**Kick-off: delivery multirotor drone**

A food and parcel delivery operator wants a fleet of electric multirotor drones to take small orders from its depots to private gardens. The gardens have no landing pad and often have trees. We plan 150 aircraft a year. It is a middle-priced product: the operator compares cost per delivery, and depot staff without technical training will handle it.

**The job**
- Carry a 2 kg order to an address 5 km away and return.
- Stay 7 to 15 m above the ground at the address. The order must touch down at no more than 1 m/s, and the customer must not have to operate anything.
- The operator's carton has a hipped top, at most 250 x 150 mm at its foot, and a central handle with a 5 mm bar.
- Fly 0.4 h on a charge. The depots' energy plan allows 1,400 W in the hover, and their chargers serve 44.4 V packs.
- Airspeed up to 18 m/s, in light rain.

**Limits**
- Rotors included, it must stand within a pad 2.8 m square.
- The target mass, ready to fly without the order, is 13 kg. One person lifts it, so 17 kg is the most we accept.
- It returns empty and may touch down at 0.8 m/s.
- Staff exchange the battery without tools, within two minutes.

**Safety**
- An operator outside the rotors must be able to stop them even if the flight computer has failed.
- After such a stop in flight, the aircraft must not fall freely onto people.
- The order must not drop if power is lost.

**Our side**
We are a plastics and light-metal shop. We lay no fibre laminate and wind no motor coils, so the design has to do without the first and buy the second.

The designer's answer:

**What has to be lifted**

I start with mass, because it sets everything else. We lay no laminate, so I doubt the 13 kg target from the first day. My tally is airframe 4.85, motors 2.3, propellers 1.35, controllers and power board 0.5, battery 3.3, winch 1.05, and avionics with parachute 0.85: 14.2 kg. With the order that is 16.2 kg, or 159 N. I size for 17 kg.

The hover's 1,400 W sets the propellers. At 17 kg, 700 mm ones would take 1.58 kW, so they must be larger than 700 x 1.58/1.4 = 790 mm; I take 820 mm.

Four rotors or six? Six such discs give 3.17 m². Four with the same area would be 1,004 mm across. Each would lift half as much again, and at equal tip speed would need 1.8 times the torque, so heavier motors would sit at the ends of longer arms. I take six, three turning each way so that their torques cancel.

A star of six arms needs six highly loaded roots at the pod. Instead I run one cross-beam through the pod, put a fore-and-aft boom on each half at y = ±450 mm, and set the last two rotors on the beam's ends. The nearest axes are 866 mm apart, which leaves 46 mm between tips. No disc passes over the pod. The outline is 2,360 x 2,630 mm.

Each motor is an outrunner driving its propeller directly; a reducer would add six gearboxes to maintain. Stators and magnet rings are bought; we turn the bases, bells and shafts. Peak is 2.6 N m at 2,150 rpm, or 585 W, which at a figure of merit of 0.65 gives about 57 N. Hover needs 28 N, and so about 2.6 x 28/57 = 1.3 N m against 1.5 rated. Two sealed 6900 bearings carry the shaft.

**Three tubes and a closed skin**

The boom is 48 x 0.8 mm 6061 tube. At peak thrust its middle sees 57 N x 0.77 m = 44 N m. The spar's 30.25 mm hole passes there, near the neutral axis, and leaves about 1,200 mm³ of section modulus: 37 MPa. The spar is 30 x 1.2 mm. With all three rotors of one side at peak, it sees 89 N m at its saddle, over 752 mm³: 119 MPa, under half of yield.

Twist is the harder case. If a front rotor pulls fully and the rear one idles, 44 N m tries to turn the junction round the spar. A 3 mm pin at 15 mm radius would have to hold 2.9 kN, and would tear out of nylon. So the pins only locate the parts, and the bonded skins form a closed box. Near the junction it encloses roughly 3,700 mm², so the shear flow is about 6 N/mm, or 4 MPa in 1.5 mm ASA.

The skins are formed over plugs and routed, which suits 150 sets of large, smooth shells. Junctions and tips combine sleeves, cable ways and spigots that no simple tool releases, so they are sintered in PA12. The nacelles are different: 600 of each half a year pay for moulds, so they are PA6-GF30 halves with draft and pegs, and together they form a 60 mm spigot in the boom.

Propellers are moulded in the same material, 450 of each hand. Metal sleeves take the screws' clamping, since nylon would creep. Each hub is reamed for its pilot and balanced on that bore.

**Getting the order down**

A free drop breaks food, and landing puts rotors among people. I lower the order on a line. A powered release at its end would need a battery and a radio link, so the hook is passive: when the ground takes the load, the hook sinks and its slanted slot pushes it off the handle.

The drum is 64 mm across and the line 0.8 mm. One hundred turns give π x 64.8 mm x 100 = 20.4 m. I want a single layer, so that turns do not bury each other and length follows directly from angle. Gears of 44 and 55 teeth drive an M10 x 1 screw, which moves the line guide 0.8 mm a turn.

The 2 kg order needs 19.6 N x 32.4 mm = 0.64 N m; the gear motor gives 0.9 rated. Its speed of 250 rpm lowers the order at 0.85 m/s. A power-off brake of 0.2 N m ahead of the 14:1 gearing holds 2.8 N m at the drum, over four times the load. Seven dead turns hold the line by friction. Its end is only taped, so a snag can strip it off instead of tethering the aircraft.

The end plates, gear motor and spool form a cassette that is built on the bench and dropped into a moulded PC-ABS housing. One housing per aircraft is a thin case for a mould; I accept it for the ribs and notches that locate everything.

A formed hood closes the belly round the hook. Its mouth is 274 x 170 mm inside, so the carton's top enters with 10 mm or more a side.

**Chassis, battery and stopping**

Spar, battery, winch and feet meet in one folded sheet of 1 mm 5052. Machined plates would need joints at every corner. The battery lies ahead of the spar to balance the parachute and electronics behind it.

The pack has 12 cells in series, 44.4 V and 15 Ah: 666 Wh. At 200 Wh/kg it weighs 3.3 kg, where one of 150 Wh/kg would weigh 4.4. Three cells of 5 Ah side by side share the 90 A peak, 30 A each; all 36, at 70 g, weigh 2.5 kg and leave 0.8 kg for the case and the protection board. The 1.1 kg saved at x = 103 mm shifts the centre of gravity by 1.1 x 103/14.2 = 8 mm, which the four rotors on the booms trim with 0.4 N each, so the pack need not lie farther forward. A pull knob on the hull opens two latches by cable, the canopy lifts off, and two hook-and-loop straps free the pack. I prefer latches to a hinge because their springs must throw the canopy off before the parachute fires. Gasket and suction pull with about 69 N at 20 m/s; each latch holds 300 N.

A 12 V loop runs through the arming switch, the parachute trigger and a separate stop receiver. Opening it cuts the rotors and the winch and drops the brake, without the flight computer. The trigger has its own cell and its own fall sensor: after a remote stop the fall itself fires the parachute, even if the flight computer has failed. The sensor is live while the arming switch feeds the loop, and for 3 s after, since a fall from 14 m takes 1.7 s. With the switch off it is then dead, and cannot fire at whoever carries the aircraft. The parachute is rated for 18 kg.

Three power leads and three signal leads run through each half of the beam, beside the spar. They are laid before the skins close, so replacing one is a workshop job.

**Building it**

The chassis gets its posts, saddles and stops first. Then the spar slides through, and ribs, junctions with booms, and tips follow along it. Arm shells, hull and upper skin are bonded on, then the nacelles and the legs. After the motors, the winch goes in from below and is screwed down through the deck; the hood closes under it. Electronics, parachute, battery and canopy come next, and propellers last. To take the winch out again, the canopy, battery, feet and hood come off first, since the battery covers two of its four screws.

**Check against the brief**

- Order of 2 kg: met by winch torque and lift; six rotors peak near 340 N against 167 N.
- Hover at 7 to 15 m: met, with 20.4 m of line. Touchdown at 0.85 m/s: met in a steady hover; any sink of the aircraft adds to it, so the flight controller must halve the winch's speed for the last 2 m, which leaves over 0.5 of the allowed 1 m/s for sink. That control is still to be written. Release without the customer's help: the hook is shaped for it; to be tested.
- Carton: its top and 5 mm bar fit, the bar in a 6 mm slot. How steadily the carton rides is to be tested.
- Mass: the 13 kg target is missed by about 1.2 kg, and the wiring, which the tally does not list, adds to that; the 17 kg limit is met, subject to weighing. The light pack makes room for wiring, legs and large propellers, but no more. Will the buyer accept the miss?
- Hover at 1,400 W: likely, but not shown. The ideal 773 W at 17 kg, over 0.65 and a drive efficiency of 0.88, is 1.35 kW. Empty it is about 1.1 kW. Only 50 W is in hand, and the electronics take part of it, so the 0.65, the 0.88 and the motors' heat at 1.3 N m have to be measured.
- 0.4 h: to be tested. A trip loaded out and empty back takes 1.24 kW x 0.4 h = 496 of 666 Wh. Fully loaded for 0.4 h, it takes 81% of the pack. At 1,400 W it would take 84%.
- 5 km radius: 10 km at 12 m/s takes 14 minutes, which leaves time for the drop. Cruise power is to be tested.
- 18 m/s: the canopy's latches hold; thrust and control at that speed are to be tested.
- 44.4 V: met, by 12 cells of 3.7 V. Pad: met, at 2.63 m of 2.8 m.
- Touchdown at 0.8 m/s: rubber feet sized for 10 mm at 1 m/s, or 10 g; to be tested. A landing tilted sideways can overload the spar, as worked out below.
- Battery exchange: no tools; the time is to be tested.
- Independent stop: the circuit is laid out for it, but not drawn. Whether it breaks the 90 A peak, and still opens with one MOSFET failed short, has to be worked out and tested. Held order: met by the brake while the line is taut; if the aircraft itself falls, a lowered order can slip off the slack hook. The hook needs a spring catch that its weight opens on the ground, but not in a fall; 70 g of steel press with only 0.7 N, so both are to be tested.
- No free fall after a stop: to be tested. The trigger's own fall sensor fires the parachute with or without the flight computer, but from a 7 m hover it may not open in time. Deliveries therefore hover at 14 m, a metre inside the limit, and drop tests must prove the parachute there. Take-off and landing pass through lower heights, so the depot must keep people out from under them.
- Light rain: drains and sealed bearings are there, but the belly has open air inlets; to be tested.
- Cost: not costed; what the aircraft adds to each delivery is still to be worked out.

Other weak spots are my own trade-offs. The feet stand only 192 mm apart under a 2.6 m span, so on them alone a gust could tip the parked aircraft. Four sintered legs under the booms catch it, 900 mm apart across and 600 mm along, just clear of the discs. They end in the same rubber buffers, 15 mm off the ground, which leaves the feet their 10 mm of travel. In a landing tilted by more than 2.2° a leg can come down first: its buffer, pressed by 10 mm, pushes with 350 N, and 300 mm from the spar that is 105 N m, or 9 MPa in the skins. The spar itself, 370 mm inboard at its saddle, sees 130 N m, or about 170 MPa: more than in flight, though still below yield. But a straight sideways tilt lands both legs of a side: at 350 N each that is 259 N m, or 344 MPa, past the 276 MPa at which 6061-T6 yields. A thicker spar or softer leg buffers must bring this down, and then it is to be tested. It cannot land with an order and must take it on at a raised stand with the rotors stopped, never in a hover. The stand must carry those legs, not the feet, between which the carton would have only (192 - 20 - 150)/2 = 11 mm a side at take-off. Glued nylon joints and the moulded blade roots need fatigue tests before anyone stands below.

Nothing under 1 is yet in the model that follows; 1 and 2 hold up its release:

1. Work out and draw the catch, the stop circuit, and the stronger spar or softer leg buffers; build the stand.
2. Weigh against the parachute's 18 kg, drop-test, and fatigue-test joints and blades.
3. Ask about the mass.

design.py (build123d, millimetres) builds the pieces and their assembly, and ends with product, the parts list, where each made piece names the folder of its shop programs. Its other words: bodies: what moves as one, the first standing still; joins: how the copies of a body hold; joints: a tree, each at 0 in the pose drawn; after: joints that move first; holds_by: the pair that keeps a setting, or hand, or load; lifted: off the floor for this move; stops: copies that meet at the end of a range; couples: gears, screws, belts and cables; cables: drawn only; order: each copy with the way it comes from, and how far; show: about six seconds of the product at work; comes_out: pulls right out; bends: pressed aside as the other moves; in_place: wound, tied or threaded where it sits; yearly: how many are made in a year; spec: the ratings, loads, sizes and flows of such a product; aside: pushed off its place meanwhile; drives: what moves each axis; tools: tool points with their payload; balances: it walks, flies, swims or balances; tolerances: datums, sizes and fits that matter, by piece. Part 1 of 3:

FILE: design.py
"""Six-rotor delivery drone: blended pod and cross-beam, two booms, six outrunners and a tether winch."""
import functools
import math

from build123d import *


# ---- Skeleton: X to the nose, Y to the left, the floor under the feet
FRAME_Z = 202  # axes of the spar and the booms
BOOM_X, BOOM_Y = 770, 450  # front and rear rotors
OUTER_X, OUTER_Y = -33, 905  # outer rotors
BOOM_SEAT_Z, OUTER_SEAT_Z = 221, 216
# name, seat, the way the seat faces out from its arm, hand (1 is anticlockwise from above), angle of the first blade
ROTORS = [("front left", (BOOM_X, BOOM_Y, BOOM_SEAT_Z), 0, -1, 189),
          ("outer left", (OUTER_X, OUTER_Y, OUTER_SEAT_Z), 90, -1, 186),
          ("rear left", (-BOOM_X, BOOM_Y, BOOM_SEAT_Z), 180, 1, 0),
          ("rear right", (-BOOM_X, -BOOM_Y, BOOM_SEAT_Z), 180, -1, -1),  # the opposite hand of its twin, so that three turn each way and it can hold its heading
          ("outer right", (OUTER_X, -OUTER_Y, OUTER_SEAT_Z), -90, 1, 155),
          ("front right", (BOOM_X, -BOOM_Y, BOOM_SEAT_Z), 0, 1, 176)]

BOOM_D, BOOM_WALL, BOOM_END = 48, 0.8, 630
SPAR_D, SPAR_WALL, SPAR_END = 30, 1.2, 835
BOND, SEAM, TRIMMED_SEAM = 0.2, 0.05, 0.09  # glue lines: on diameters and laps, and at each moulded or trimmed edge
END_GAP, LEAD_IN = 0.5, 0.5  # filled at each end of a formed skin, whose length strays; chamfer of the bores that slide along the spar
DOWEL, FRAME_PIN, DOWEL_HOLE = (3, 8), (3, 20), 3.05  # bonded pins that place and clock saddles, junctions and tips on the spar, and the nacelles in the booms
DOWEL_X, BOOM_DRAIN_X, DRAIN_D = 600, 560, 4  # in each boom's underside
CABLE_WAYS = [(27, 12), (-29, 16)]  # x and diameter, along the beam on both sides of the spar
BOOM_HOLES = [(0, SPAR_D + 0.25), *[(x, d + 2) for x, d in CABLE_WAYS]]  # the junction's smaller holes keep the cables off the metal

# control rows of its inner face: y; x and z of the trailing edge; x and z of the leading edge; height above and below the chord; taper aft and forward; roll
ARM = (-52, 192, 37, 210, 19, 20, 0.7, 0.5, 0)
SPAN = [(0, -577, 40, 387, 145, 184, 30, 1.38, 0.52, 0),
        (37, -554, 40, 380, 145, 181, 30, 1.33, 0.52, 0),
        (72, -484, 47, 351, 145, 172, 30, 1.23, 0.52, 0),
        (107, -382, 81, 297, 145, 148, 28, 1.15, 0.52, 0),
        (137, -296, 112, 214, 150, 118, 26, 1.14, 0.52, 0),
        (163, -222, 139, 113, 208, 57, 23, 1.08, 0.5, 0),
        (203, -140, 167, 87, 219, 33, 21, 0.88, 0.5, 0),
        (270, -83, 181, 65, 215, 26, 20, 0.8, 0.5, 0),
        (350, -62, 190, 49, 212, 23, 20, 0.7, 0.5, 0),
        (445, -59, 191, 46, 211, 29, 21, 0.7, 0.5, 0),
        *[(y, *ARM) for y in (505, 550, 770, 805)],
        (835, -62, 197, 34, 208, 18, 19, 0.52, 0.43, 0),
        (864, -94, 203, 26, 203, 18, 20, 0.36, 0.3, 0),
        (912, -96, 203, 24, 202, 19, 21, 0.34, 0.25, 0),
        (960, -89, 200, 21, 202, 17, 17, 0.36, 0.3, 8),
        (981, -81, 179, -10, 191, 6, 6, 0.6, 0.5, 45),
        (997, -82, 159, -44, 171, 2, 2, 0.6, 0.5, 55)]
SKIN, WALL, RIB, WEDGE = 1.5, 1.2, 2, 0.05  # formed skin, sintered walls, ribs, share of the chord over which the trailing edge is a straight wedge
FOOT, FOOT_STUD, BUMPER, BUMPER_X, HOOD_T = (20, 20), 8, (12, 8), -420, 1  # the feet give 10 mm at 1 m/s, which is 10 g; the bumper takes a tail-first landing
LEG, LEG_X, LEG_Z = (30, 22, 2, 60), 300, FOOT[1] + 15  # upper and lower diameter, wall, length on the boom; the legs catch a tipping aircraft, and their buffers hang 15 mm off the ground
KEEL_Z, HULL_DEPTH, HULL_Y = FOOT[1] + HOOD_T + SKIN, 250, (88, 152)  # flat belly, and the y between which its side rises
ROOT_Y, ARM_Y, LAP = 384, (528, 790), 10  # bonded and faired seams, and the spigots under them
STRIP, NOSE_Y, SHOULDER_TILT = (8, 1), 107, (-18, 27)  # strips back the seams of the leading edges: their lap on each skin and thickness, the end of the one in the nose, and the frame in which the next lies flattest
PAST, OVERHANG, LAND = 10, 1.02, 0.4  # the skins are formed past the middle, the root and the trailing edge; the trim takes LAND off the leading edge
TIP_ROOM_Y, ROOM_REACH = 974, 0.95  # the fin beyond is solid, and so is the trailing edge
TIP_DRAIN = (966, -0.75)  # under the fin: y of the section, and the place round it
TIP_TILT = 4  # a tip's own frame, in which it lies flattest
TOOLING_HOLES = [(x, side * y) for x, y in ((-40, 109), (276, 96)) for side in (-1, 1)]  # under the canopy
RIB_Y, RIB_W, SLEEVE_WEB = 214, 12, 18  # the last is the half width over which a boom's sleeve runs into the junction's wall
HATCH, HATCH_R = [(-298, 28), (-264, 54), (-150, 82), (20, 108), (210, 108), (322, 66), (352, 24)], 24  # left half of the opening under the canopy
# fillet between beam and boom: x, half width, z of the widest line, height above and below the boom's axis, fullness above and below
FLARE = [(-104, 25.1, 0, 25.1, 25.1, 2, 2), (-91, 25.4, 0, 25.3, 25.3, 2, 2), (-78, 28, -3, 25.5, 25.5, 2, 2), (-62, 40, -9, 25.6, 25.6, 1.7, 1.7), (-48, 64, -8, 25.6, 25.6, 1.3, 1.3),
         (-5, 50, 0, 25.6, 25.6, 1.8, 1.8), (33, 60, 7, 25.6, 25.6, 1.4, 1.4), (49, 39, 7, 25.6, 25.6, 1.8, 1.8), (64, 28, 2, 25.5, 25.5, 2, 2), (77, 25.4, 0, 25.3, 25.3, 2, 2), (90, 25.1, 0, 25.1, 25.1, 2, 2)]
# nacelle, about the motor's axis and the boom's: x, half width, height above and below the parting, fullness above and below
NACELLE = [(BOOM_END - BOOM_X, 24, 24, 24, 2, 2), (-115, 24, 24, 24, 2, 2), (-88, 27, 24, 24, 2.4, 2), (-60, 36, 24, 22, 3.4, 2.3), (-30, 47, 23, 18, 5, 3.6), (0, 51.5, 22, 15.5, 6, 4.5),
           (20, 47, 22, 15.5, 6, 4.5), (35, 36.5, 22, 15.5, 6, 4.5), (44.5, 23.5, 22, 14, 6, 4), (48.5, 11, 22, 10, 6, 3), (49.2, 4, 21, 6, 6, 3)]
SPIGOT, NACELLE_WALL, DRAFT, NACELLE_FLOORS = 60, 1.4, 0.03, -14  # the last is the x ahead of which seat and ledge run into the wall
PEG, PEG_SLOT, PEG_BOSSES, NACELLE_PEGS, NACELLE_DRAIN_X = (2.5, 3.5), 0.6, (3.2, 5), [(-120, 20.8), (20, -33)], -105  # pegs of the upper half go into the lower, which drains at its lowest place

SHEET, GASKET = 1.4, 0.8
# control points of its left edge, from behind the tip to the nose
CANOPY = [(-320, -56, 149), (-317, -28, 149), (-315, 2, 149), (-305, 38, 148), (-276, 63, 153), (-196, 94, 183), (-80, 122, 228), (30, 148, 254), (90, 156, 252), (138, 152, 233), (174, 145, 206), (204, 139, 178), (240, 128, 162), (285, 122, 148)]
TRIM = Plane((0, 0, 0), x_dir=(1, 0, 0), z_dir=(0, 1, 1))  # the left edge is cut along this plane's normal
RIM = Plane((-313, 0, 146), x_dir=(1, 0, 0.02), z_dir=(-0.02, 0, 1))  # lower edge at the nose
# two latches hold it against 45 N of the gasket and 24 N of suction at 20 m/s; the parachute's trigger opens them, and their springs throw the canopy into the wind
LATCH, LATCH_EARS, LATCH_XS, BOLT_Z, BOLT_TRAVEL = (24, 36, 13), 45, (322, -172), (8, 9.5), 3  # front and rear
CATCH, CATCH_Z, STUD_HEAD = (16, 44), 194, 7  # each stud is screwed in or out until the gasket is squeezed by a third

# ---- Motor seat, z = 0 under the motor
RECESS_D, SEAT_T, WELL_D, WELL_Z = 89, 3, 58, -32.5
MOUNT_PCD, BACKING_D, PLATE_T = 34, 46, 1.5
SEAT_BORE, PHASE_WAY = 20, (-31, 10)
COVER_D, COVER_T, COVER_PCD, PILOT_D, BOSS = 74, 1, 66, 2.3, (6, 9)
ESC = (48, 26, 12)

# ---- Motor
MOTOR_D, FLANGE_T, STATOR_BORE, STATOR_D, AIR_GAP = 86, 2, 44, 76, 0.5
STACK_Z, BASE_H, SHOULDER_D, BASE_BORE = (6, 16), 20, 48, 19
SHAFT_D, BEARING_D, BEARING_W, SHIM = 10, 22, 6, 1  # bearing 6900, sealed; the lower shim is chosen to set the end play
TIGHT, RETAINED = 0.005, 0.03  # journals are k6; outer rings would come loose in warm aluminium, so their seats have play for retaining compound
RING_Z, YOKE_BORE = (4, 19), 83.4
BELL_Z, BELL_HUB_D, BELL_SKIRT, BELL_FIT = (21, 28), 32, 80, 0.03
BASE_VENTS, BELL_VENTS = (33, 10, 44, 4), (29, 14, 18, 6)  # radius, width, degrees between the end centres, count
PILOT, CLIP_GROOVE, SHAFT_END = (12, 5), 8, -4.5
PROP_PCD = 23

PROP_D, HUB_D, HUB_H, HUB_DRAFT, HUB_BORE = 820, 34, 14, 2, 5
# control rows: radius, chord, thickness, blade angle, lead of the mid-chord
BLADE = [(8, 28, 10, 4, 0), (22, 29, 9, 5, 0), (40, 28, 6, 14, 0), (65, 40, 4.4, 26, 1), (105, 70, 4, 25, 5), (135, 75, 3.8, 21, 6), (187, 68, 3.2, 17, 5), (258, 57, 2.6, 13, 2), (334, 43, 2, 10, 0), (392, 32, 1.6, 8.5, 0), (PROP_D / 2, 23, 1.4, 8, 0)]
CAMBER, BLADE_EDGE = 0.04, 0.4
PILOT_SEAT, LIMITER, LIMITER_HEAD, COUNTERBORE = (12.02, 6), (5, 11), (6.5, 1), 6.8  # reamed, and balanced on it to G 6.3; the screws clamp metal sleeves, not the nylon
ROOT_POCKET, ROOT_POCKET_END, ROOT_WALL = (0.2, 0.88), 2.7, 3  # under each root: shares of the chord, rows of BLADE, wall left above it

# ---- Chassis, parcel bay and equipment
BAY_X, BAY_Y, BAY_R = (-140, 140), 88, 26  # about the hook: the winch draws the carton's hipped top up against the hood's slanted walls
HOOD_Z, HOOD_GAP, HOOD_DRAFT, HOOD_R, HOOD_FLANGE, HOOD_HOLE = 91, 2, 8, 10, (312, 212, 24), 30
HOOD_SCREWS, FEET = ([(x, side * y) for x in (-reach, reach) for side in (-1, 1)] for reach, y in ((45, 97), (128, 96)))
EYES, SENSOR_EARS, LENS_H = [(170, side * 24) for side in (-1, 1)], 30, 10
SENSOR_Z = KEEL_Z + LENS_H - 1
PARACHUTE, PARACHUTE_X, PARACHUTE_Z, PARACHUTE_YS = (78, 92, 122), -236, KEEL_Z + 2, (-40, 40)
FAN, FAN_X, VENT_D, OUTLET_PCD = (50, 10), -312, 11, 35  # it draws air in at the belly's front, past computer, battery and power board, and blows it out at the tail
INLETS = [(x, side * y) for x in (168, 182) for y in (54, 68) for side in (-1, 1)]
OUTLETS = [(FAN_X + OUTLET_PCD / 2 * math.cos(k * math.pi / 4), OUTLET_PCD / 2 * math.sin(k * math.pi / 4)) for k in range(8)]
BELLY_HOLES = [(3.4, HOOD_SCREWS), (4.5, FEET + [(PARACHUTE_X, y) for y in PARACHUTE_YS]), (DRAIN_D, [(-290, side * 45) for side in (-1, 1)]), (VENT_D, INLETS + OUTLETS), (21, EYES)]  # screws, drains, air, sensors
DECK_Z, DECK_T, DECK_Y, BEND_R, SOLE_Y, SOLE_Z = 173, 1, 90, 1.5, 103, KEEL_Z + BOND / 2
DECK_X, LIP = (-178, 280), (12, 18, 86)  # a lip stiffens each end of the deck: its reach past the walls, its depth and its half width
SOLE_X, KNEE_X, GIRDER_Z = 112, 140, (26, 150)  # the side walls' lower edge leaves the sole, and slants up from the knee to each end of the deck
GROMMET_D, GROMMET_BORE, WINCH_LEAD, SENSOR_LEAD = 25, 22, (102, 146), (207, 0)  # in the right wall and in the deck; the leads' plugs pass them
WALL_HOLES = [((-62, 90), 90), ((62, 90), 90), ((-WINCH_LEAD[0], WINCH_LEAD[1]), GROMMET_D), (WINCH_LEAD, GROMMET_D), ((178, 126), 56), ((228, 143), 26)]
POST, POST_WEB, POST_PEG, POST_PEG_ZS = (20, 1.2), (2, 16), 4, (50, 150)  # over each foot a ribbed post stiffens the wall: its flange, its web and its pegs
SADDLE_Y, SADDLE, SADDLE_SCREW_X = 80, (38, 14), 13
BATTERY, BATTERY_X, STRAP_XS, STRAP, PAD, PAD_Y, EDGE_TRIM = (165, 168, 78), 103, (62, 150), (20, 1.2), (140, 15, 4), 68, (1, 5)
# the saddles stop the battery aft and two blocks ahead: their outline from its face, width, y, screws, and the eye of the bridle
STOP, STOP_W, STOP_Y, STOP_SCREW_XS, STOP_EYE = [(0, 0), (28, 0), (28, 10), (16, 23), (6, 23), (0, 14)], 10, 72, (7, 21), (11, 16)
POWER_BOARD, POWER_R, POWER_X, STANDOFF = (94, 136), 3, -63, 5
POWER_HOLES = [(x, y) for x in (-43, 43) for y in (-64, 0, 64)]
BATTERY_LUGS, MOTOR_PLUGS = [(36, 14), (36, -14)], [(25, 60), (5, 60), (-15, 60), (-15, -60), (5, -60), (25, -60)]  # on the power board
CONTROLLER_PLUG, BACKUP_PLUG, COMPUTER_PLUG, FAN_PLUG, WINCH_PLUG = (-41, 36), (-41, 12), (-41, -10), (-41, -21), (-40.5, -39.5)
SWITCH_PLUG, TRIGGER_PLUG, RECEIVER_PLUG = (-42, 54), (-35.5, 54), (-29, 52)  # the stop loop
CONTROLLER, CONTROLLER_X, DAMPER, SOCKET_PITCH, SOCKET_DEPTH = (42, 84, 15), -134, (12, 12, 4), (12, 15), 4
MODULE, REAR_MODULE, FRONT_MODULE, MAST_H = (36, 36, 10), (-134, 62), (240, 68), 72  # the front receiver looks over the battery
STOP_RECEIVER, STOP_RECEIVER_AT = (18, 32, 8), (-168, 50)
COMPUTER, COMPUTER_X, COMPUTER_HOLES = (64, 92, 20), 258, (46, 84)
SWITCH_AT, RELEASE_AT, SWITCH_D, SWITCH_L = (130, -0.5), (130, -0.58), 10, 17  # arming switch and canopy release, on the hull's left side: y of the section, and the place round it

# ---- Winch, about the spool's axis with x = 0 at the line's exit
WINCH = (0, 38.5, 131)
DRUM_D, DRUM_X, DRUM_WALL, CHEEK_D, CHEEK_T, LINE_D = 64, (-41, 46), 1.2, 70, 2, 0.8
TURNS, DEAD_TURNS = 100, 7  # the line's end is only taped down, so that a snag can strip it: the dead turns hold the parcel by friction
SPOOL_HUB, SPOOL_PIN_X, PIN_D, PIN_HOLE = (16, 10), -48, 3, 2.98
MODULE_M, SPOOL_TEETH, SCREW_TEETH, GEAR_W, GEAR_HUB, GEAR_X = 1, 44, 55, 5, (20, 8), 59
SCREW_Y, SCREW_D, SCREW_PITCH = -MODULE_M * (SPOOL_TEETH + SCREW_TEETH) / 2, 10, 1
JOURNAL_D, WINCH_BEARING, END_PLAY, SLIP = 8, (16, 5), 0.1, 0.04  # bearing 688, sealed
FLAT, FLAT_W, GEAR_SCREW_X = 3.5, 6, GEAR_X + GEAR_HUB[1] / 2  # the set screws bear on flats, this far from the axis
ROD_AT, ROD_D = (-52, 18), 5
PLATE_XS, END_T, PLATE_Y, PLATE_Z, PLATE_R = (-59, 53), 5, (-79, 37), (-14, 25), 1
SHAFT_X, SHOULDER_XS, ENCODER_MAGNET = (-73, 72), (PLATE_XS[0] + END_T + END_PLAY, PLATE_XS[1] - END_PLAY), (6, 2.5, 1.5)  # the magnet's diameter, its height, and the depth of its seat
COUPLER, COUPLER_X, COUPLER_SCREWS = (20, 25), -87, (4.5, 20.5)
GEARMOTOR, GEARMOTOR_PCD, MOTOR_PLATE, MOTOR_PLATE_X = (36, 74), 28, (46, 3), -94
SPACER, SPACERS = (6, 1), [(y, z) for y in (-19, 19) for z in (-10, 19)]  # tubes that take the motor's torque back into the rear plate
SPACER_L, MOTOR_FLOOR = PLATE_XS[0] - MOTOR_PLATE_X - MOTOR_PLATE[1], -MOTOR_PLATE[0] / 2 - 0.3
CASE_X, CASE_Y, CASE_Z, CASE_WALL, CASE_NECK, LID_T, WEB_H = (-173, -66, 96), (-81.8, 39.8), (-38.4, 36.5), 1.6, 26, 1.2, 13
LID_SCREWS = [(-160, side * (CASE_NECK + 2.6)) for side in (-1, 1)] + [(x, y) for x in (-45, 46) for y in (CASE_Y[0] - 2.6, CASE_Y[1] + 2.6)]
HANGERS = [(x, y - WINCH[1]) for x in (-30, 34) for y in (-82, 82.5)]
WINCH_BOARD_X, WINCH_BOARD_TOP = 75.5, 32
SUPPLY_PLUG, SIGNAL_PLUG, DRIVE_PLUG, LIMIT_PLUG = (-72, 20), (-68, 1), (24, 27), (-37, -9)  # on the winch's board
LINE_Y, EYE_Z, TRAVEL, OVERRUN = -WINCH[1], 27, TURNS * LINE_D, 2  # the last lets a stretched line seat the hook before the slider meets a plate
RUN_OUT = (DEAD_TURNS + 3) * LINE_D  # past the working travel: a snag unwinds the dead turns too, before the slider meets the other plate
FLAG, FLAG_AT, HALL = (4, 2), (-3.5, -52), (10, 7, 3)  # a magnet in the slider's top works two Hall switches under the lid
HALL_XS = [FLAG_AT[0] + way * (TRAVEL / 2 + past) for way, past in ((-1, 2), (1, 4))]  # they switch 3 mm ahead of their middles: 1 mm before home, and 1 mm past the working travel
HOLDER_XS, HOLDER_AT, HOLDER = (-46, 2, 50), (26, 31), (3.1, 2.6, 1.2, 3)  # under the lid, they keep the motor's 3 mm lead off the spool: bore, mouth, wall, width
KEEPER = (84, 12, 5)  # a foam pad presses the turns on the drum when the line goes slack
SLIDER = [(-58, -8), (-42, -8), (-42, 7), (-46, 13), (-46, 24), (-33, 24), (-33, 30), (-58, 30)]  # y, z
EYE_D, EYE_HOLES = 6, (5.8, 6.1)  # a ceramic eye is pressed into the slider, and one is bonded into the hook's seat
HOOK_D, HOOK_TOP, HOOK_H, HOOK_SLOT, HOOK_SLOT_Z, HOOK_SLANT = 20, 112, 40, 6, -29, 45  # the slot's width, the height of its end, and its slant
KNOT_D, KNOT_Z, LINE_BORE, LINE_MOUTH = 5, -10, 2, 3.5  # the mouth is flared at 60 degrees and tumbled smooth, so that it spares the line
SLEEVE, SLEEVE_Z, SLEEVE_FLANGE = (24.4, 20.8), (70, 119), (29, 2)  # the seat is a sleeve, which shuts the slot of the stowed hook
BOARD_T = 1.6


# ======== Helpers ========

def block(xs, ys, zs):
    return Solid.make_box(xs[1] - xs[0], ys[1] - ys[0], zs[1] - zs[0], Plane((xs[0], ys[0], zs[0])))


def rod(d, start, end):
    way = Vector(end) - Vector(start)
    return Solid.make_cylinder(d / 2, way.length, Plane(start, z_dir=way))


def post(d, x, y, z0, z1):
    return rod(d, (x, y, z0), (x, y, z1))


def polar(d, count, start=0):
    return [(d / 2 * math.cos(a), d / 2 * math.sin(a)) for a in (math.radians(start + 360 * k / count) for k in range(count))]


def corners(size, x=0, y=0):
    return [(x + i * size[0] / 2, y + j * size[1] / 2) for i in (-1, 1) for j in (-1, 1)]


def half_section(points):
    """The sketch of a turned piece from (diameter, z) pairs."""
    return Face(Wire.make_polygon([(d / 2, 0, z) for d, z in points]))


def faired(rows, s):
    """The row at s on the cubic B-spline that the control rows span; it starts and ends on the first and last."""
    rows = [[2 * a - b for a, b in zip(*rows[:2])], *rows, [2 * a - b for a, b in zip(*rows[:-3:-1])]]
    k = max(min(int(s), len(rows) - 4), 0)
    t = s - k
    shares = ((1 - t) ** 3, 3 * t ** 3 - 6 * t * t + 4, -3 * t ** 3 + 3 * t * t + 3 * t + 1, t ** 3)
    return [sum(w * v for w, v in zip(shares, column)) / 6 for column in zip(*rows[k:k + 4])]


def spline(points, **ends):
    return Edge.make_spline(points, parameters=list(range(len(points) + ends.get("periodic", 0))), **ends)


def fullness(t, aft, fore, wedge=0):
    """The height of an aerofoil, 0 to 1, at the share t of its chord from the trailing edge."""
    rise = t * math.hypot(t, wedge) ** (aft - 1) if wedge else t ** aft
    return rise * ((aft + fore) / aft) ** aft * ((1 - t) * (aft + fore) / fore) ** fore


def oval(way, half, high, power):
    """The point of a rounded section that lies in the direction way; power 2 is an ellipse, 6 nearly square."""
    reach = (abs(way[0]) ** power + abs(way[1]) ** power) ** (-1 / power)
    return half * reach * way[0], high * reach * way[1]


# ======== Skin ========

@functools.cache
def span_row(s):
    y, *sizes = faired([(-SPAN[1][0], *SPAN[1][1:]), *SPAN], abs(s) + 1)
    return math.copysign(y, s), *sizes


def station(y):
    """The place along SPAN's rows that lies at y."""
    low, high = 0, len(SPAN) - 1
    for _ in range(40):
        s = (low + high) / 2
        low, high = (s, high) if span_row(s)[0] < abs(y) else (low, s)
    return math.copysign(s, y)


def skin_point(s, u, depth=0):
    """A point of section s, depth under the outer face; u runs from the leading edge, 0, to the trailing edge, 1 above and -1 below."""
    y, x0, z0, x1, z1, up, down, aft, fore, roll = span_row(s)
    t = math.cos(u * math.pi / 2)
    chord, middle, seam = z0 + t * (z1 - z0), (z0 + z1) / 2, BOND / 2 * (1 - t)
    if u >= 0:
        high = up * fullness(t, aft, fore, WEDGE) + seam
    else:  # the hull hangs under the section and is flattened at the keel, with a round bilge
        k = min(max((HULL_Y[1] - abs(y)) / (HULL_Y[1] - HULL_Y[0]), 0), 1)
        sag = down * fullness(t, 1.3 * aft, fore, WEDGE) + seam + HULL_DEPTH * k * k * (3 - 2 * k) * fullness(t, 1.8, 1.8, WEDGE)
        bilge = 0.6 * (chord - KEEL_Z)
        high = max(1 - abs(sag - chord + KEEL_Z) / bilge, 0) ** 3 * bilge / 6 - min(sag, chord - KEEL_Z)
    high += chord - middle
    point = Vector(x0 + t * (x1 - x0), y + high * math.sin(math.radians(roll)), middle + high * math.cos(math.radians(roll)))
    if depth != SKIN:
        across, along = skin_point(s + 0.01, u, SKIN) - skin_point(s - 0.01, u, SKIN), skin_point(s, u + 0.001, SKIN) - skin_point(s, u - 0.001, SKIN)
        point += across.cross(along).normalized() * (SKIN - depth)
    return point


def squared(s, points, end):
    """A loft's end section lies flat."""
    y, _, z0, _, z1, *_, roll = span_row(s)
    origin, normal = Vector(0, y, (z0 + z1) / 2), Vector(0, 1, 0).rotate(Axis.X, -roll)
    return [p - normal * normal.dot(p - origin) for p in points] if end else points


def skin_line(s, us, depth, end):
    return spline(squared(s, [skin_point(s, u, depth) for u in us], end))


def chordwise(count, reach=1):
    return [1 - (1 - k / count) ** 1.25 for k in range(round(count * reach) + 1)]


def stations(y0, y1, per_row):
    s0, s1 = station(y0), station(y1)
    count = 2 * round((s1 - s0) * per_row / 2) + 1
    return [(s0 + (s1 - s0) * k / count, k in (0, count)) for k in range(count + 1)]


def beam_section(s, depth, reach=1, end=True):
    us = chordwise(20, reach)
    lower, upper = skin_line(s, [-u for u in us[::-1]], depth, end), skin_line(s, us, depth, end)
    return Wire([lower, upper, Edge.make_line(upper @ 1, lower @ 0)])


@functools.cache
def body(y0, y1, wall=0):
    """The solid inside the skin from y0 to y1; with wall, the room, which stops short of the trailing edge."""
    return Solid.make_loft([beam_section(s, wall, ROOM_REACH if wall else 1, end) for s, end in stations(y0, y1, 5)])


def band(face, back):
    return Wire([face, Edge.make_line(face @ 1, back @ 1), back, Edge.make_line(back @ 0, face @ 0)])


def half_points(s, side, depth, end):
    """Across the upper (1) or lower (-1) skin, from the glue line at the leading edge to past the trailing one."""
    points = [skin_point(s, side * OVERHANG * u, depth) for u in chordwise(24 if side > 0 else 44)]
    points[0] += Vector(0, 0, side * BOND / 2)
    return squared(s, points, end)


CENTRE = stations(-PAST, ROOT_Y + PAST, 4.3)


@functools.cache
def untrimmed(side):
    return Solid.make_loft([band(*(spline(half_points(s, side, depth, end)) for depth in (0, SKIN))) for s, end in CENTRE])


def trim_lines():
    """The leading and the trailing edge in the plan, from the middle outward."""
    return [spline([Vector(p.X, p.Y) for p in (skin_point(s, u, depth) for s, _ in CENTRE)]) for u, depth in ((0, LAND), (1, SKIN))]


@functools.cache
def crown(depth, thickness):
    """A layer of the pod's top, from depth under the skin inward."""
    sections = []
    for s, end in stations(-PAST, 190, 4.5):
        sections.append(band(*(skin_line(s, [0.004 + k / 20 for k in range(19)], d, end) for d in (depth, depth + thickness))))
    return Solid.make_loft(sections)


def canopy_line(grow, count=80):
    """The canopy's left edge in the plane TRIM, moved outward by grow."""
    line = spline([Vector(p.X, p.Y) for p in (TRIM.to_local_coords(Vector(faired(CANOPY, k / 2))) for k in range(2 * len(CANOPY) - 1))])
    return [line @ (k / count) + (line % (k / count)).rotate(Axis.Z, 90) * grow for k in range(count + 1)]


@functools.cache
def hatch(grow, span=80):
    """The zone that the canopy's left half covers, widened by grow."""
    edge, step = canopy_line(grow), 100
    rim = [RIM.from_local_coords((x - RIM.origin.X, 0, -grow)) for x in (step, 420)]
    with BuildPart() as zone:
        with BuildSketch(Plane.XZ.offset(5)):
            Polygon((-380, 120), (step, 120), *[(p.X, p.Z) for p in rim], (rim[1].X, 330), (-380, 330), align=None)
        extrude(amount=250, dir=(0, 1, 0))
        with BuildSketch(TRIM):
            with BuildLine():
                for k in range(0, len(edge) - 1, span):
                    Spline(*edge[k:k + span + 1])
                Polyline(edge[-1], (edge[-1].X, 300), (-700, 300), (-700, edge[0].Y), edge[0])
            make_face()
        extrude(amount=500, dir=TRIM.z_dir, both=True, mode=Mode.SUBTRACT)
    return zone.part


def both_halves(left):
    """What lies left of the middle, and its mirror image."""
    with BuildPart() as whole:
        add(left)
        add(block((-600, 420), (0, ROOT_Y + 1), (0, 330)), mode=Mode.INTERSECT)
        mirror(about=Plane.XZ)
    return whole.part


def hatch_outline():
    with BuildSketch() as outline:
        Polygon(*[(x, -y) for x, y in HATCH], *HATCH[::-1], align=None)
        fillet(outline.vertices(), HATCH_R)
    return outline.sketch


def bay_outline(grow):
    with BuildSketch() as outline:
        with Locations((sum(BAY_X) / 2, 0)):
            RectangleRounded(BAY_X[1] - BAY_X[0] + 2 * grow, 2 * (BAY_Y + grow), BAY_R + grow)
    return outline.sketch


def skin(side, opening, holes):
    with BuildPart() as shell:
        add(untrimmed(side))
        add(block((-700, 410), (0, ROOT_Y - END_GAP), (1, 320)), mode=Mode.INTERSECT)
        extrude(Face(band(*trim_lines())), amount=330, dir=(0, 0, 1), mode=Mode.INTERSECT)
        extrude(opening, amount=330, mode=Mode.SUBTRACT)
        add([post(d, *at, 0, 330) for d, places in holes for at in places], mode=Mode.SUBTRACT)
        mirror(about=Plane.XZ)
    return shell.part


def make_upper_skin():
    return skin(1, hatch_outline(), [(3.4, TOOLING_HOLES)])


def skin_plane(y, u):
    outer, inner = (skin_point(station(y), u, depth) for depth in (0, SKIN))
    return Plane(outer, z_dir=outer - inner)


def make_lower_skin():
    with BuildPart() as hull:
        add(skin(-1, bay_outline(0), BELLY_HOLES))
        for at in (SWITCH_AT, RELEASE_AT):
            extrude(skin_plane(*at) * Face(Wire.make_circle(SWITCH_D / 2 + 0.1)), amount=2 * SKIN, both=True, mode=Mode.SUBTRACT)
    return hull.part


def strip_section(s, end):
    """The section of a strip that lies under the skins, behind the leading edge."""
    us, depth = [], SKIN + BOND
    for side in (-1, 1):
        low, high = 0, 0.5
        for _ in range(30):
            u = (low + high) / 2
            low, high = (u, high) if (skin_point(s, side * u, SKIN) - skin_point(s, 0, SKIN)).length < STRIP[0] else (low, u)
        us.append([side * u * k / 5 for k in range(6)])
    faces, backs = ([skin_line(s, half, d, end) for half in (us[0][::-1], us[1])] for d in (depth, depth + STRIP[1]))
    return Wire([*faces, Edge.make_line(faces[1] @ 1, backs[1] @ 1), *backs[::-1], Edge.make_line(backs[0] @ 0, faces[0] @ 0)])


def seam_strip(y0, y1):
    return Solid.make_loft([strip_section(s, end) for s, end in stations(y0, y1, 5)])


def past_strip(way):
    """What lies outboard (1) or inboard (-1) of the square joint between the strips of the nose and the left shoulder."""
    here, ahead = (skin_point(station(y), 0, SKIN) for y in (NOSE_Y, NOSE_Y + 1))
    return Plane(here, z_dir=ahead - here) * block((-40, 40), (-40, 40), sorted((-way * END_GAP / 2, way * 80)))


def make_nose_strip():
    with BuildPart() as strip:
        add(seam_strip(-NOSE_Y - PAST, NOSE_Y + PAST))
        add([past_strip(1), past_strip(1).mirror(Plane.XZ)], mode=Mode.SUBTRACT)
    return strip.part


def shoulder_place(side):
    return Rot(0, SHOULDER_TILT[0], side * SHOULDER_TILT[1]).inverse()


@functools.cache
def make_shoulder_strip_left():
    with BuildPart() as strip:
        add(shoulder_place(1).inverse() * (seam_strip(NOSE_Y - PAST, RIB_Y - END_GAP) - past_strip(-1)))
    return strip.part


def make_shoulder_strip_right():
    return mirrored(make_shoulder_strip_left())


@functools.cache
def make_wing_strip_left():  # the root rib is placed between it and the shoulder's strip
    with BuildPart() as strip:
        add(seam_strip(RIB_Y + RIB_W + END_GAP, ROOT_Y - LAP - END_GAP))
    return strip.part


def make_wing_strip_right():
    return mirrored(make_wing_strip_left())


def make_canopy():
    with BuildPart() as canopy:
        add(RIM.to_local_coords(both_halves(crown(-GASKET - SHEET, SHEET) & hatch(0))))
    return canopy.part


def make_gasket():  # squeezed by a third
    with BuildPart() as gasket:
        add(crown(-1.5 * GASKET, 1.5 * GASKET))
        add(hatch(-3, 5), mode=Mode.INTERSECT)
        add(hatch(-7, 5), mode=Mode.SUBTRACT)
    return both_halves(gasket.part)


def canopy_catch(x):
    """A frame under the canopy, with the insert for a latch's stud; it is bonded on while the stud is in its latch."""
    xs, half = (x - CATCH[0] / 2, x + CATCH[0] / 2), CATCH[1] / 2
    with BuildPart() as catch:
        add(block(xs, (-half, half), (CATCH_Z, 320)))
        add(body(-40, 40, BOND - GASKET), mode=Mode.INTERSECT)
        add(block((xs[0] - 1, xs[1] + 1), (2 - half, half - 2), (CATCH_Z + 4, 320)) & body(-44, 44, 2.5 - GASKET), mode=Mode.SUBTRACT)
        add(post(10, x, 0, CATCH_Z, CATCH_Z + 9))
        add(post(5, x, 0, CATCH_Z, CATCH_Z + 9), mode=Mode.SUBTRACT)
    return catch.part


def make_front_catch():
    return canopy_catch(LATCH_XS[0])


def make_rear_catch():
    return canopy_catch(LATCH_XS[1])


LATCH_Z = DECK_Z + STANDOFF
LATCH_SCREWS = [[(x, side * LATCH_EARS / 2) for side in (-1, 1)] for x in LATCH_XS]


def make_latch_post():  # stands on the hull and carries the front latch
    x, half = LATCH_XS[0], LATCH_EARS / 2 + 3.5
    with BuildPart() as pillar:
        add(block((x - 6, x + 6), (-half, half), (0, LATCH_Z)))
        add(body(-40, 40, SKIN + BOND / 2), mode=Mode.INTERSECT)
        add(block((x - 7, x + 7), (3 - half, half - 3), (0, LATCH_Z - 11)) & body(-44, 44, SKIN + 3), mode=Mode.SUBTRACT)
        add(block((x - 7, x + 7), (7 - half, half - 7), (LATCH_Z - 12, LATCH_Z - 3)), mode=Mode.SUBTRACT)
        add([post(PILOT_D, *at, LATCH_Z - 9.5, LATCH_Z) for at in LATCH_SCREWS[0]], mode=Mode.SUBTRACT)
    return pillar.part


# ======== Beam and booms ========

def along_spar(d, y0, y1, x=0, z=FRAME_Z):
    return rod(d, (x, y0, z), (x, y1, z))


def collar(y0, y1):
    """A sleeve on the spar, with a web up and down to the skin."""
    return along_spar(SPAR_D + 3, y0, y1) + block((-RIB / 2, RIB / 2), (y0, y1), (160, 250))


def bore_chamfer(y):
    """The chamfer at the inner end of a bore on the spar."""
    r = (SPAR_D + BOND) / 2
    return Solid.make_cone(r + LEAD_IN, r - LEAD_IN, 2 * LEAD_IN, Plane((0, y, FRAME_Z), z_dir=(0, 1, 0)))


PIN_YS, PIN_X = (ARM_Y[0] + LAP / 2, ARM_Y[1] - LAP / 2), SPAR_D / 2 - 4  # through the spigots of junction and tip, under the arm's skin; the pins' inner ends


def pin_way(d, y):
    """From the spar's axis forward."""
    return rod(d, (0, y, FRAME_Z), (45, y, FRAME_Z))


def mirrored(left):
    with BuildPart() as right:
        add(left.mirror(Plane.XZ))
    return right.part


@functools.cache
def make_root_rib_left():
    end = RIB_Y + RIB_W
    with BuildPart() as rib:
        add(body(RIB_Y, end, SKIN + BOND))
        add(body(RIB_Y + RIB, end + 1, SKIN + BOND + 1.6) - along_spar(SPAR_D + 3, RIB_Y, end + 2), mode=Mode.SUBTRACT)
        add([bore_chamfer(RIB_Y), *[along_spar(d, RIB_Y - 1, end + 1, x) for x, d in [(0, SPAR_D + BOND), *CABLE_WAYS]]], mode=Mode.SUBTRACT)
        add([along_spar(d, RIB_Y - 1, end + 1, x, z) for x, z, d in ((-56, 191, 20), (54, 216, 20))], mode=Mode.SUBTRACT)  # lightening holes
    return rib.part


def make_root_rib_right():
    return mirrored(make_root_rib_left())


def arm_section(depth, reach=1):
    """The outer arm's section, at y = 0."""
    middle = sum(ARM_Y) / 2
    return Pos(0, -middle, 0) * Face(beam_section(station(middle), depth, reach))


def arm_body(y0, y1, wall):
    return Solid.extrude(Pos(0, y0, 0) * arm_section(wall, ROOM_REACH), (0, y1 - y0, 0))


def arm_plane():
    """The parting of the arm's halves, from the trailing edge to the point that is farthest from it."""
    s = station(sum(ARM_Y) / 2)
    tail = Vector(ARM[0], sum(ARM_Y) / 2, ARM[1])
    chord = max((skin_point(s, k / 500) - tail for k in range(-50, 51)), key=lambda v: v.length)
    return Plane((ARM[0], 0, ARM[1]), x_dir=(chord.X, 0, chord.Z), z_dir=(-chord.Z, 0, chord.X))


def arm_half(side):
    with BuildPart() as half:
        for depth, mode in ((0, Mode.ADD), (SKIN, Mode.SUBTRACT)):
            extrude(arm_plane().to_local_coords(arm_section(depth)), amount=ARM_Y[1] - ARM_Y[0], dir=(0, 1, 0), mode=mode)
        add(block((-10, 120), (END_GAP, ARM_Y[1] - ARM_Y[0] - END_GAP), sorted((side * TRIMMED_SEAM, side * 40))), mode=Mode.INTERSECT)
    return half.part


def make_arm_top():
    return arm_half(1)


def make_arm_bottom():
    return arm_half(-1)


def make_arm_strip():  # between the spigots
    half, nose = (ARM_Y[1] - ARM_Y[0]) / 2 - LAP - END_GAP, ARM[2:4]
    with BuildPart() as strip:
        add(arm_body(-half, half, SKIN + BOND))
        add(along_spar(2 * STRIP[0], -half, half, *nose), mode=Mode.INTERSECT)
        add(arm_body(-half - 1, half + 1, SKIN + BOND + STRIP[1]), mode=Mode.SUBTRACT)
    return strip.part


def flare(wall=0, spare=0):
    """With wall, the room in it, which leaves out spare rows at each end."""
    sections = []
    for k in range(30):
        x, half, mid, top, bottom, above, below = faired(FLARE, spare + (len(FLARE) - 1 - 2 * spare) * k / 29)
        points = [oval(way, half - 2 * wall, *((top - mid - wall, above) if way[1] > 0 else (bottom + mid - wall, below))) for way in polar(2, 32)]
        sections.append(Wire([spline([Vector(x, BOOM_Y + y, FRAME_Z + mid + z) for y, z in points], periodic=True)]))
    return Solid.make_loft(sections)


@functools.cache
def make_junction_left():
    boom, inner, outer, under = [(x, BOOM_Y, FRAME_Z) for x in (-130, 130)], ROOT_Y - LAP, ARM_Y[0] + LAP, SKIN + BOND
    with BuildPart() as room:
        add([body(ROOT_Y + RIB, ARM_Y[0] - RIB, WALL), body(inner - 1, ROOT_Y + RIB + 1, under + WALL), arm_body(ARM_Y[0] - RIB - 1, outer + 1, under + WALL)])
        add(flare(RIB, 2.5))
        add([collar(inner - 2, outer + 2), rod(BOOM_D + 3, *boom), pin_way(6, PIN_YS[0])], mode=Mode.SUBTRACT)
        add(block((-130, 130), (BOOM_Y - SLEEVE_WEB, BOOM_Y + SLEEVE_WEB), (160, 250)), mode=Mode.SUBTRACT)
    with BuildPart() as junction:
        add(body(ROOT_Y, ARM_Y[0]))
        add(flare())
        add([body(inner, ROOT_Y + 1, under), arm_body(ARM_Y[0] - 1, outer, under)])  # spigots
        add(room.part, mode=Mode.SUBTRACT)
        add([rod(BOOM_D + BOND, *boom), along_spar(SPAR_D + BOND, inner - 1, outer + 1)], mode=Mode.SUBTRACT)
        add([along_spar(d, BOOM_Y - 30, BOOM_Y + 30, x) for x, d in CABLE_WAYS], mode=Mode.SUBTRACT)
        add([bore_chamfer(inner), pin_way(DOWEL_HOLE, PIN_YS[0])], mode=Mode.SUBTRACT)
    return junction.part


def make_junction_right():
    return mirrored(make_junction_left())


def motor_seat():
    """What a tip keeps solid round its motor's seat, and what is then cut out of it; the arm leaves toward -X."""
    bosses = polar(COVER_PCD, 3)
    solid = [post(RECESS_D + 4, 0, 0, -SEAT_T, 12), post(COVER_D + 5, 0, 0, -45, WELL_Z + RIB), post(WELL_D + 3.2, 0, 0, -45, 0), *[post(8, *at, WELL_Z, WELL_Z + 11) for at in bosses]]
    with BuildPart() as cut:
        revolve(half_section([(0, 15), (RECESS_D, 15), (RECESS_D, 0), (SEAT_BORE, 0), (SEAT_BORE, -SEAT_T), (WELL_D, -SEAT_T), (WELL_D, WELL_Z), (COVER_D + 0.6, WELL_Z), (COVER_D + 0.6, -50), (0, -50)]), Axis.Z)
        add([post(4.5, *at, -SEAT_T - 1, 1) for at in polar(MOUNT_PCD, 4, 45)] + [post(PILOT_D, *at, WELL_Z - 1, WELL_Z + 9.5) for at in bosses])
        add(post(PHASE_WAY[1], PHASE_WAY[0], 0, -SEAT_T - 2, 1))
        add([block((-35, -20), (-11, 11), (WELL_Z + 3, -SEAT_T - 1)), block((-8, 8), (-33, 33), (WELL_Z + 5, -SEAT_T - 4))])  # harness and powder
    return solid, cut.part


def tip_place(side):
    return Rot(side * TIP_TILT, TIP_TILT, 0).inverse()


@functools.cache
def make_tip_left():
    seat, inner, under = Location(ROTORS[1][1], (0, 0, ROTORS[1][2])), ARM_Y[1] - LAP, SKIN + BOND
    solid, cut = motor_seat()
    with BuildPart() as room:
        add([body(ARM_Y[1] + RIB, TIP_ROOM_Y, WALL), arm_body(inner - 1, ARM_Y[1] + RIB + 1, under + WALL)])
        add([collar(inner - 2, SPAR_END + RIB), block((-120, 60), (SPAR_END - 1, SPAR_END + RIB), (160, 250)), pin_way(6, PIN_YS[1])], mode=Mode.SUBTRACT)
        for boss in solid:
            add(seat * boss, mode=Mode.SUBTRACT)
    with BuildPart() as tip:
        add(body(ARM_Y[1], SPAN[-1][0]))
        add(arm_body(inner, ARM_Y[1] + 1, under))  # spigot
        add(seat * post(COVER_D, 0, 0, WELL_Z - 1, WELL_Z + 8))  # the cooling cover's seat
        add(room.part, mode=Mode.SUBTRACT)
        add([along_spar(SPAR_D + BOND, inner - 1, SPAR_END + BOND), along_spar(CABLE_WAYS[1][1], SPAR_END - 2, SPAR_END + RIB + 1, CABLE_WAYS[1][0]), seat * cut], mode=Mode.SUBTRACT)
        add([bore_chamfer(inner), pin_way(DOWEL_HOLE, PIN_YS[1]), skin_plane(*TIP_DRAIN) * post(DRAIN_D, 0, 0, -2 * WALL, 2)], mode=Mode.SUBTRACT)
    with BuildPart() as level:
        add(tip_place(1).inverse() * tip.part)
    return level.part


def make_tip_right():
    return mirrored(make_tip_left())


def nacelle_loft(side, wall):
    """The upper (1) or lower (-1) half, leaning in from the parting; with wall, the room in it."""
    sections, nose, last = [], NACELLE[-1][0], len(NACELLE) - 1 - bool(wall)
    for k in range(bool(wall), 32):
        x, half, *shape = faired(NACELLE, last * k / 31)
        if wall and x > 0:
            x, half = x * (1 - wall / nose), half * (1 - wall / nose)
        elif wall:
            half -= wall
        lean = DRAFT / nose * min(max(1 - x / NACELLE[1][0], 0), 1)
        points = [Vector(x - max(x, 0) * lean * z, y * (1 - lean * z), side * z) for y, z in (oval(way, half, shape[side < 0] - wall, shape[2 + (side < 0)]) for way in polar(2, 40)[:21])]
        sections.append(Wire([spline(points), Edge.make_line(points[-1], points[0])]))
    return Solid.make_loft(sections)


def drafted(d, x, y, z0, z1):
    """A post of diameter d at z0 that widens toward z1."""
    return Solid.make_cone(d / 2, d / 2 + DRAFT * abs(z1 - z0), abs(z1 - z0), Plane((x, y, z0), z_dir=(0, 0, z1 - z0)))


DOWEL_TOP = DOWEL[1] - BOOM_D / 2 + 0.1  # from the boom's axis; its other end lies just inside the boom's face
BOOM_UNDER_HOLES = [(way * x, d) for x, d in ((DOWEL_X, DOWEL_HOLE), (BOOM_DRAIN_X, DRAIN_D)) for way in (-1, 1)]
SPAR_HOLES = [side * y for y in (SADDLE_Y, *PIN_YS) for side in (1, -1)]


@functools.cache
def nacelle_bodies(side):
    """A half's outside with all that the cavity forms, and the room that the core fills."""
    end, spigot, seat = NACELLE[0][0], BOOM_D - 2 * BOOM_WALL - BOND, BOOM_SEAT_Z - FRAME_Z
    bore, bosses = spigot / 2 - NACELLE_WALL, polar(COVER_PCD, 3)
    d, face, back = (RECESS_D, seat, seat - SEAT_T) if side > 0 else (COVER_D + 0.6, seat + WELL_Z, seat + WELL_Z + RIB)
    with BuildPart() as outside:
        add(nacelle_loft(side, 0))
        revolve(Rot(0, 90, 0) * half_section([(0, end + 1), (spigot, end + 1), (spigot, end - SPIGOT + 1), (spigot - 1, end - SPIGOT), (0, end - SPIGOT)]), Axis.X)
        add(drafted(d, 0, 0, face, side * 30), mode=Mode.SUBTRACT)
        holes = [(SEAT_BORE, 0, 0), (PHASE_WAY[1], PHASE_WAY[0], 0), *[(4.5, *at) for at in polar(MOUNT_PCD, 4, 45)]] if side > 0 else [(WELL_D, 0, 0)]
        add([drafted(*hole, back - side * 0.5, face + side) for hole in holes], mode=Mode.SUBTRACT)
        if side < 0:
            add([post(PILOT_D, *at, face - 1, face + BOSS[1] + 0.5) for at in bosses], mode=Mode.SUBTRACT)
            add([post(DOWEL_HOLE, DOWEL_X - BOOM_X, 0, -30, DOWEL_TOP + 0.5), drafted(DRAIN_D, NACELLE_DRAIN_X, 0, -20, -30)], mode=Mode.SUBTRACT)
    with BuildPart() as room:
        add([nacelle_loft(side, NACELLE_WALL), rod(2 * bore, (end - SPIGOT - 5, 0, 0), (end + 12, 0, 0))])
        add([drafted(d + 2 * NACELLE_WALL, 0, 0, back, side * 30), Solid.extrude(Face(Wire.make_polygon([(x, -60, z) for x, z in ((NACELLE_FLOORS, back), (60, back), (60, side * 30), (NACELLE_FLOORS - 3, side * 30))])), (0, 120, 0))], mode=Mode.SUBTRACT)
        add([drafted(PEG_BOSSES[side < 0], *at, 0, side * 30) for at in NACELLE_PEGS], mode=Mode.SUBTRACT)
        if side < 0:
            add([*[drafted(BOSS[0], *at, face + BOSS[1], face) for at in bosses], drafted(BOSS[0], DOWEL_X - BOOM_X, 0, DOWEL_TOP, -30)], mode=Mode.SUBTRACT)
            add(drafted(PEG[0] - 0.1, *NACELLE_PEGS[0], -2 * PEG[1], 1))
            with BuildSketch(Plane.XY.offset(-2 * PEG[1])):  # the far peg has a slot, as the halves shrink differently
                with Locations(NACELLE_PEGS[1]):
                    SlotCenterToCenter(PEG_SLOT, PEG[0] - 0.1, rotation=math.degrees(math.atan2(*[b - a for a, b in zip(*NACELLE_PEGS)][::-1])))
            extrude(amount=2 * PEG[1] + 1, taper=-math.degrees(math.atan(DRAFT)))
    return outside.part, room.part


def nacelle_pegs(side):
    return [drafted(PEG[0], *at, -PEG[1], 1) for at in NACELLE_PEGS if side > 0]


def nacelle_half(side):
    outside, room = nacelle_bodies(side)
    with BuildPart() as half:
        add(outside)
        add(block((-210, 60), (-60, 60), sorted((side * SEAM, side * 40))), mode=Mode.INTERSECT)
        add(room, mode=Mode.SUBTRACT)
        for peg in nacelle_pegs(side):
            add(peg)
    return half.part


def make_nacelle_top():
    return nacelle_half(1)


def make_nacelle_bottom():
    return nacelle_half(-1)


def make_boom():
    with BuildPart() as boom:
        with BuildSketch(Plane.YZ):
            Circle(BOOM_D / 2)
            Circle(BOOM_D / 2 - BOOM_WALL, mode=Mode.SUBTRACT)
        extrude(amount=BOOM_END, both=True)
        with BuildSketch(Plane.XZ):  # spar and cables
            for x, d in BOOM_HOLES:
                with Locations((x, 0)):
                    Circle(d / 2)
        extrude(amount=BOOM_D, both=True, mode=Mode.SUBTRACT)
        add([post(d, x, 0, -BOOM_D, 0) for x, d in BOOM_UNDER_HOLES], mode=Mode.SUBTRACT)  # dowels and drains
    return boom.part


LEGS = corners((2 * LEG_X, 2 * BOOM_Y))


def make_leg():
    """About the boom's axis; the boom closes the room in it."""
    (top, end, wall, length), foot, high = LEG, LEG_Z - FRAME_Z, 6 - BOOM_D / 2
    with BuildPart() as leg:
        add(rod(BOOM_D + 5, (-length / 2, 0, 0), (length / 2, 0, 0)))
        add(block((-length, length), (-BOOM_D, BOOM_D), (-BOOM_D, 0)), mode=Mode.INTERSECT)
        add(Solid.make_cone(end / 2, top / 2, high - foot, Plane((0, 0, foot))))
        add(Solid.make_cone(end / 2 - wall, top / 2 - wall, high - foot - 12, Plane((0, 0, foot + 12))), mode=Mode.SUBTRACT)
        add([rod(BOOM_D + BOND, (-length, 0, 0), (length, 0, 0)), post(5, 0, 0, foot, foot + 9)], mode=Mode.SUBTRACT)
    return leg.part


def make_spar():
    with BuildPart() as spar:
        with BuildSketch(Plane.XZ):
            Circle(SPAR_D / 2)
            Circle(SPAR_D / 2 - SPAR_WALL, mode=Mode.SUBTRACT)
        extrude(amount=SPAR_END, both=True)
        add([rod(DOWEL_HOLE, (0, y, 0), (SPAR_D, y, 0)) for y in SPAR_HOLES], mode=Mode.SUBTRACT)
    return spar.part


BACKING_HOLES = [((0, 0), SEAT_BORE), *[(at, 4.5) for at in polar(MOUNT_PCD, 4, 45)]]
COVER_HOLES = [*[(at, 3.2) for at in polar(COVER_PCD, 3)], *[(at, 4) for at in polar(44, 2, 90)]]  # screws, drains


def make_backing_plate():
    with BuildPart() as plate:
        with BuildSketch():
            Circle(BACKING_D / 2)
            for at, d in BACKING_HOLES:
                with Locations(at):
                    Circle(d / 2, mode=Mode.SUBTRACT)
        extrude(amount=PLATE_T)
    return plate.part


def make_cooling_cover():  # closes the seat from below and sinks the speed controller's heat
    with BuildPart() as cover:
        with BuildSketch():
            Circle(COVER_D / 2)
            for at, d in COVER_HOLES:
                with Locations(at):
                    Circle(d / 2, mode=Mode.SUBTRACT)
        extrude(amount=COVER_T)
    return cover.part


# ======== Motor and propeller ========

def vents(radius, width, spread, count, start=0):
    with BuildSketch() as slots:
        for k in range(count):
            SlotArc(Edge.make_circle(radius, start_angle=start + 360 * k / count - spread / 2, end_angle=start + 360 * k / count + spread / 2), width)
    return slots.sketch


BASE_OUTSIDE = [(MOTOR_D, 0), (MOTOR_D, FLANGE_T), (SHOULDER_D, FLANGE_T), (SHOULDER_D, STACK_Z[0]), (STATOR_BORE - SLIP, STACK_Z[0]), (STATOR_BORE - SLIP, BASE_H - 0.5), (STATOR_BORE - SLIP - 1, BASE_H)]
BEARING_SEAT = [(BASE_BORE, BEARING_W), (BEARING_D + RETAINED, BEARING_W), (BEARING_D + RETAINED, 0.4), (BEARING_D + 0.8, 0)]
BASE_INSIDE = [(d, BASE_H - z) for d, z in BEARING_SEAT[::-1]] + BEARING_SEAT
BASE_POCKETS, MOUNT_THREAD = (16.5, 7, 28, 4), 8  # lightening slots through the hub; depth of the M4 threads
BELL_OUTSIDE = [(BELL_HUB_D - 1, BELL_Z[1]), (BELL_HUB_D, BELL_Z[1] - 0.5), (BELL_HUB_D + 6, 24), (MOTOR_D - 4, 23), (MOTOR_D, 21), (MOTOR_D, RING_Z[1])]
BELL_SPIGOT = [(YOKE_BORE - SLIP, RING_Z[1]), (YOKE_BORE - SLIP, RING_Z[1] - 1.7), (YOKE_BORE - SLIP - 0.6, RING_Z[1] - 2)]
CLIP_Z = -SHIM - 0.05  # top of the E-clip, DIN 6799 8

SHAFT_OUTSIDE = [(SHAFT_D - 1, SHAFT_END), (SHAFT_D + TIGHT, SHAFT_END + 0.5), (SHAFT_D + TIGHT, BELL_Z[0] - 0.3), (SHAFT_D + BELL_FIT, BELL_Z[0]), (SHAFT_D + BELL_FIT, BELL_Z[1]), (PILOT[0], BELL_Z[1]), (PILOT[0], BELL_Z[1] + PILOT[1] - 0.5), (PILOT[0] - 1, BELL_Z[1] + PILOT[1])]
CLIP_SLOT, SHAFT_BORE = 1.1, 5


def make_motor_base():
    with BuildPart() as base:
        revolve(half_section(BASE_OUTSIDE + BASE_INSIDE), Axis.Z)
        extrude(vents(*BASE_VENTS), amount=FLANGE_T, mode=Mode.SUBTRACT)
        extrude(vents(*BASE_POCKETS), amount=BASE_H, mode=Mode.SUBTRACT)
        add([post(3.3, *at, 0, BASE_H) for at in polar(MOUNT_PCD, 4, 45)] + [post(4, *at, 0, MOUNT_THREAD + 2) for at in polar(MOUNT_PCD, 4, 45)], mode=Mode.SUBTRACT)
    return base.part


def make_motor_bell():
    with BuildPart() as bell:
        revolve(half_section([(SHAFT_D, BELL_Z[1] - 0.4), (SHAFT_D + 0.8, BELL_Z[1]), *BELL_OUTSIDE, *BELL_SPIGOT, (BELL_SKIRT, RING_Z[1] - 2), (BELL_SKIRT, BELL_Z[0]), (SHAFT_D, BELL_Z[0])]), Axis.Z)
        extrude(vents(*BELL_VENTS), amount=BELL_Z[1], mode=Mode.SUBTRACT)
        add([post(3, *at, *BELL_Z) for at in polar(PROP_PCD, 4, 45)], mode=Mode.SUBTRACT)
    return bell.part


def make_motor_shaft():
    with BuildPart() as shaft:
        revolve(half_section([(SHAFT_BORE, SHAFT_END), *SHAFT_OUTSIDE, (SHAFT_BORE, SHAFT_OUTSIDE[-1][1])]), Axis.Z)
        add(ring(SHAFT_D + 1, CLIP_GROOVE, CLIP_Z - CLIP_SLOT + 0.05, CLIP_Z + 0.05), mode=Mode.SUBTRACT)
    return shaft.part


def blade_point(row, t, side, hand):
    """t runs from the trailing edge to the leading one; side is 1 on top, -1 below and 0 on the camber line."""
    r, chord, thickness, angle, lead = row
    angle = math.radians(angle)
    camber = 4 * CAMBER * chord * t * (1 - t) * min(angle / math.radians(8), 1)
    half = thickness / 2 / math.cos(angle) * fullness(t, 0.9, 0.5) + BLADE_EDGE * (1 - t)
    return Vector(r, hand * (lead + (t - 0.5) * chord * math.cos(angle)), HUB_H / 2 + (t - 0.5) * chord * math.sin(angle) + camber + side * half)


def blade_rows():
    return [faired(BLADE, (len(BLADE) - 1) * k / 29) for k in range(30)]


@functools.cache
def blade(hand):
    sections = []
    for row in blade_rows():
        line = spline([blade_point(row, math.cos(k * math.pi / 20), math.copysign(1, k), hand) for k in range(-10, 11)])
        sections.append(Wire([line, Edge.make_line(line @ 1, line @ 0)]))
    return Solid.make_loft(sections)


def propeller_blank(hand):
    taper = HUB_H * math.tan(math.radians(HUB_DRAFT))
    with BuildPart() as blank:
        revolve(half_section([(0, 0), (HUB_D - taper, 0), (HUB_D, HUB_H / 2), (HUB_D - taper * 0.7, HUB_H - 1.5), (HUB_D - 3, HUB_H), (0, HUB_H)]), Axis.Z)
        with PolarLocations(0, 3):
            add(blade(hand))
    return blank.part


def propeller_cores(hand):
    """All that is formed from below: the shaft's pilot, the coring of hub and roots, and the screws' holes."""
    sections, screws = [], polar(PROP_PCD, 4, 45)
    for k in range(6):
        row, (first, last) = faired(BLADE, 0.2 + ROOT_POCKET_END * k / 5), ROOT_POCKET
        first += 0.02 * k
        roof = [blade_point(row, first + (last - first) * n / 6, 1, hand) - Vector(0, 0, ROOT_WALL) for n in range(7)]
        feet = [Vector(p.X, p.Y + way * hand * 0.04 * (p.Z + 4), -4) for p, way in ((roof[-1], 1), (roof[0], -1))]
        sections.append(Wire([spline(roof), *map(Edge.make_line, [roof[-1], *feet], [*feet, roof[0]])]))
    root = Solid.make_loft(sections) - Solid.make_cone(HUB_D / 2 - 0.6, HUB_D / 2 + 0.2, 20, Plane((0, 0, -5)))
    with BuildPart() as coring:
        revolve(half_section([(PILOT[0] + 4.6, -1), (HUB_D - 4.6, -1), (HUB_D - 5.2, HUB_H - 5), (PILOT[0] + 5.2, HUB_H - 5)]), Axis.Z)
        add([Solid.make_cone(3.9, 4.2, HUB_H - 3, Plane((*at, -1))) for at in screws], mode=Mode.SUBTRACT)
    pilot = Solid.make_cone(PILOT[0] / 2 - 0.2, PILOT[0] / 2 - 0.33, HUB_H - 2, Plane((0, 0, -1)))
    return [pilot, *coring.solids(), *[post(LIMITER[0], *at, -1, LIMITER[1] - LIMITER_HEAD[1]) for at in screws], *[root.solid().rotate(Axis.Z, 120 * k) for k in range(3)]]
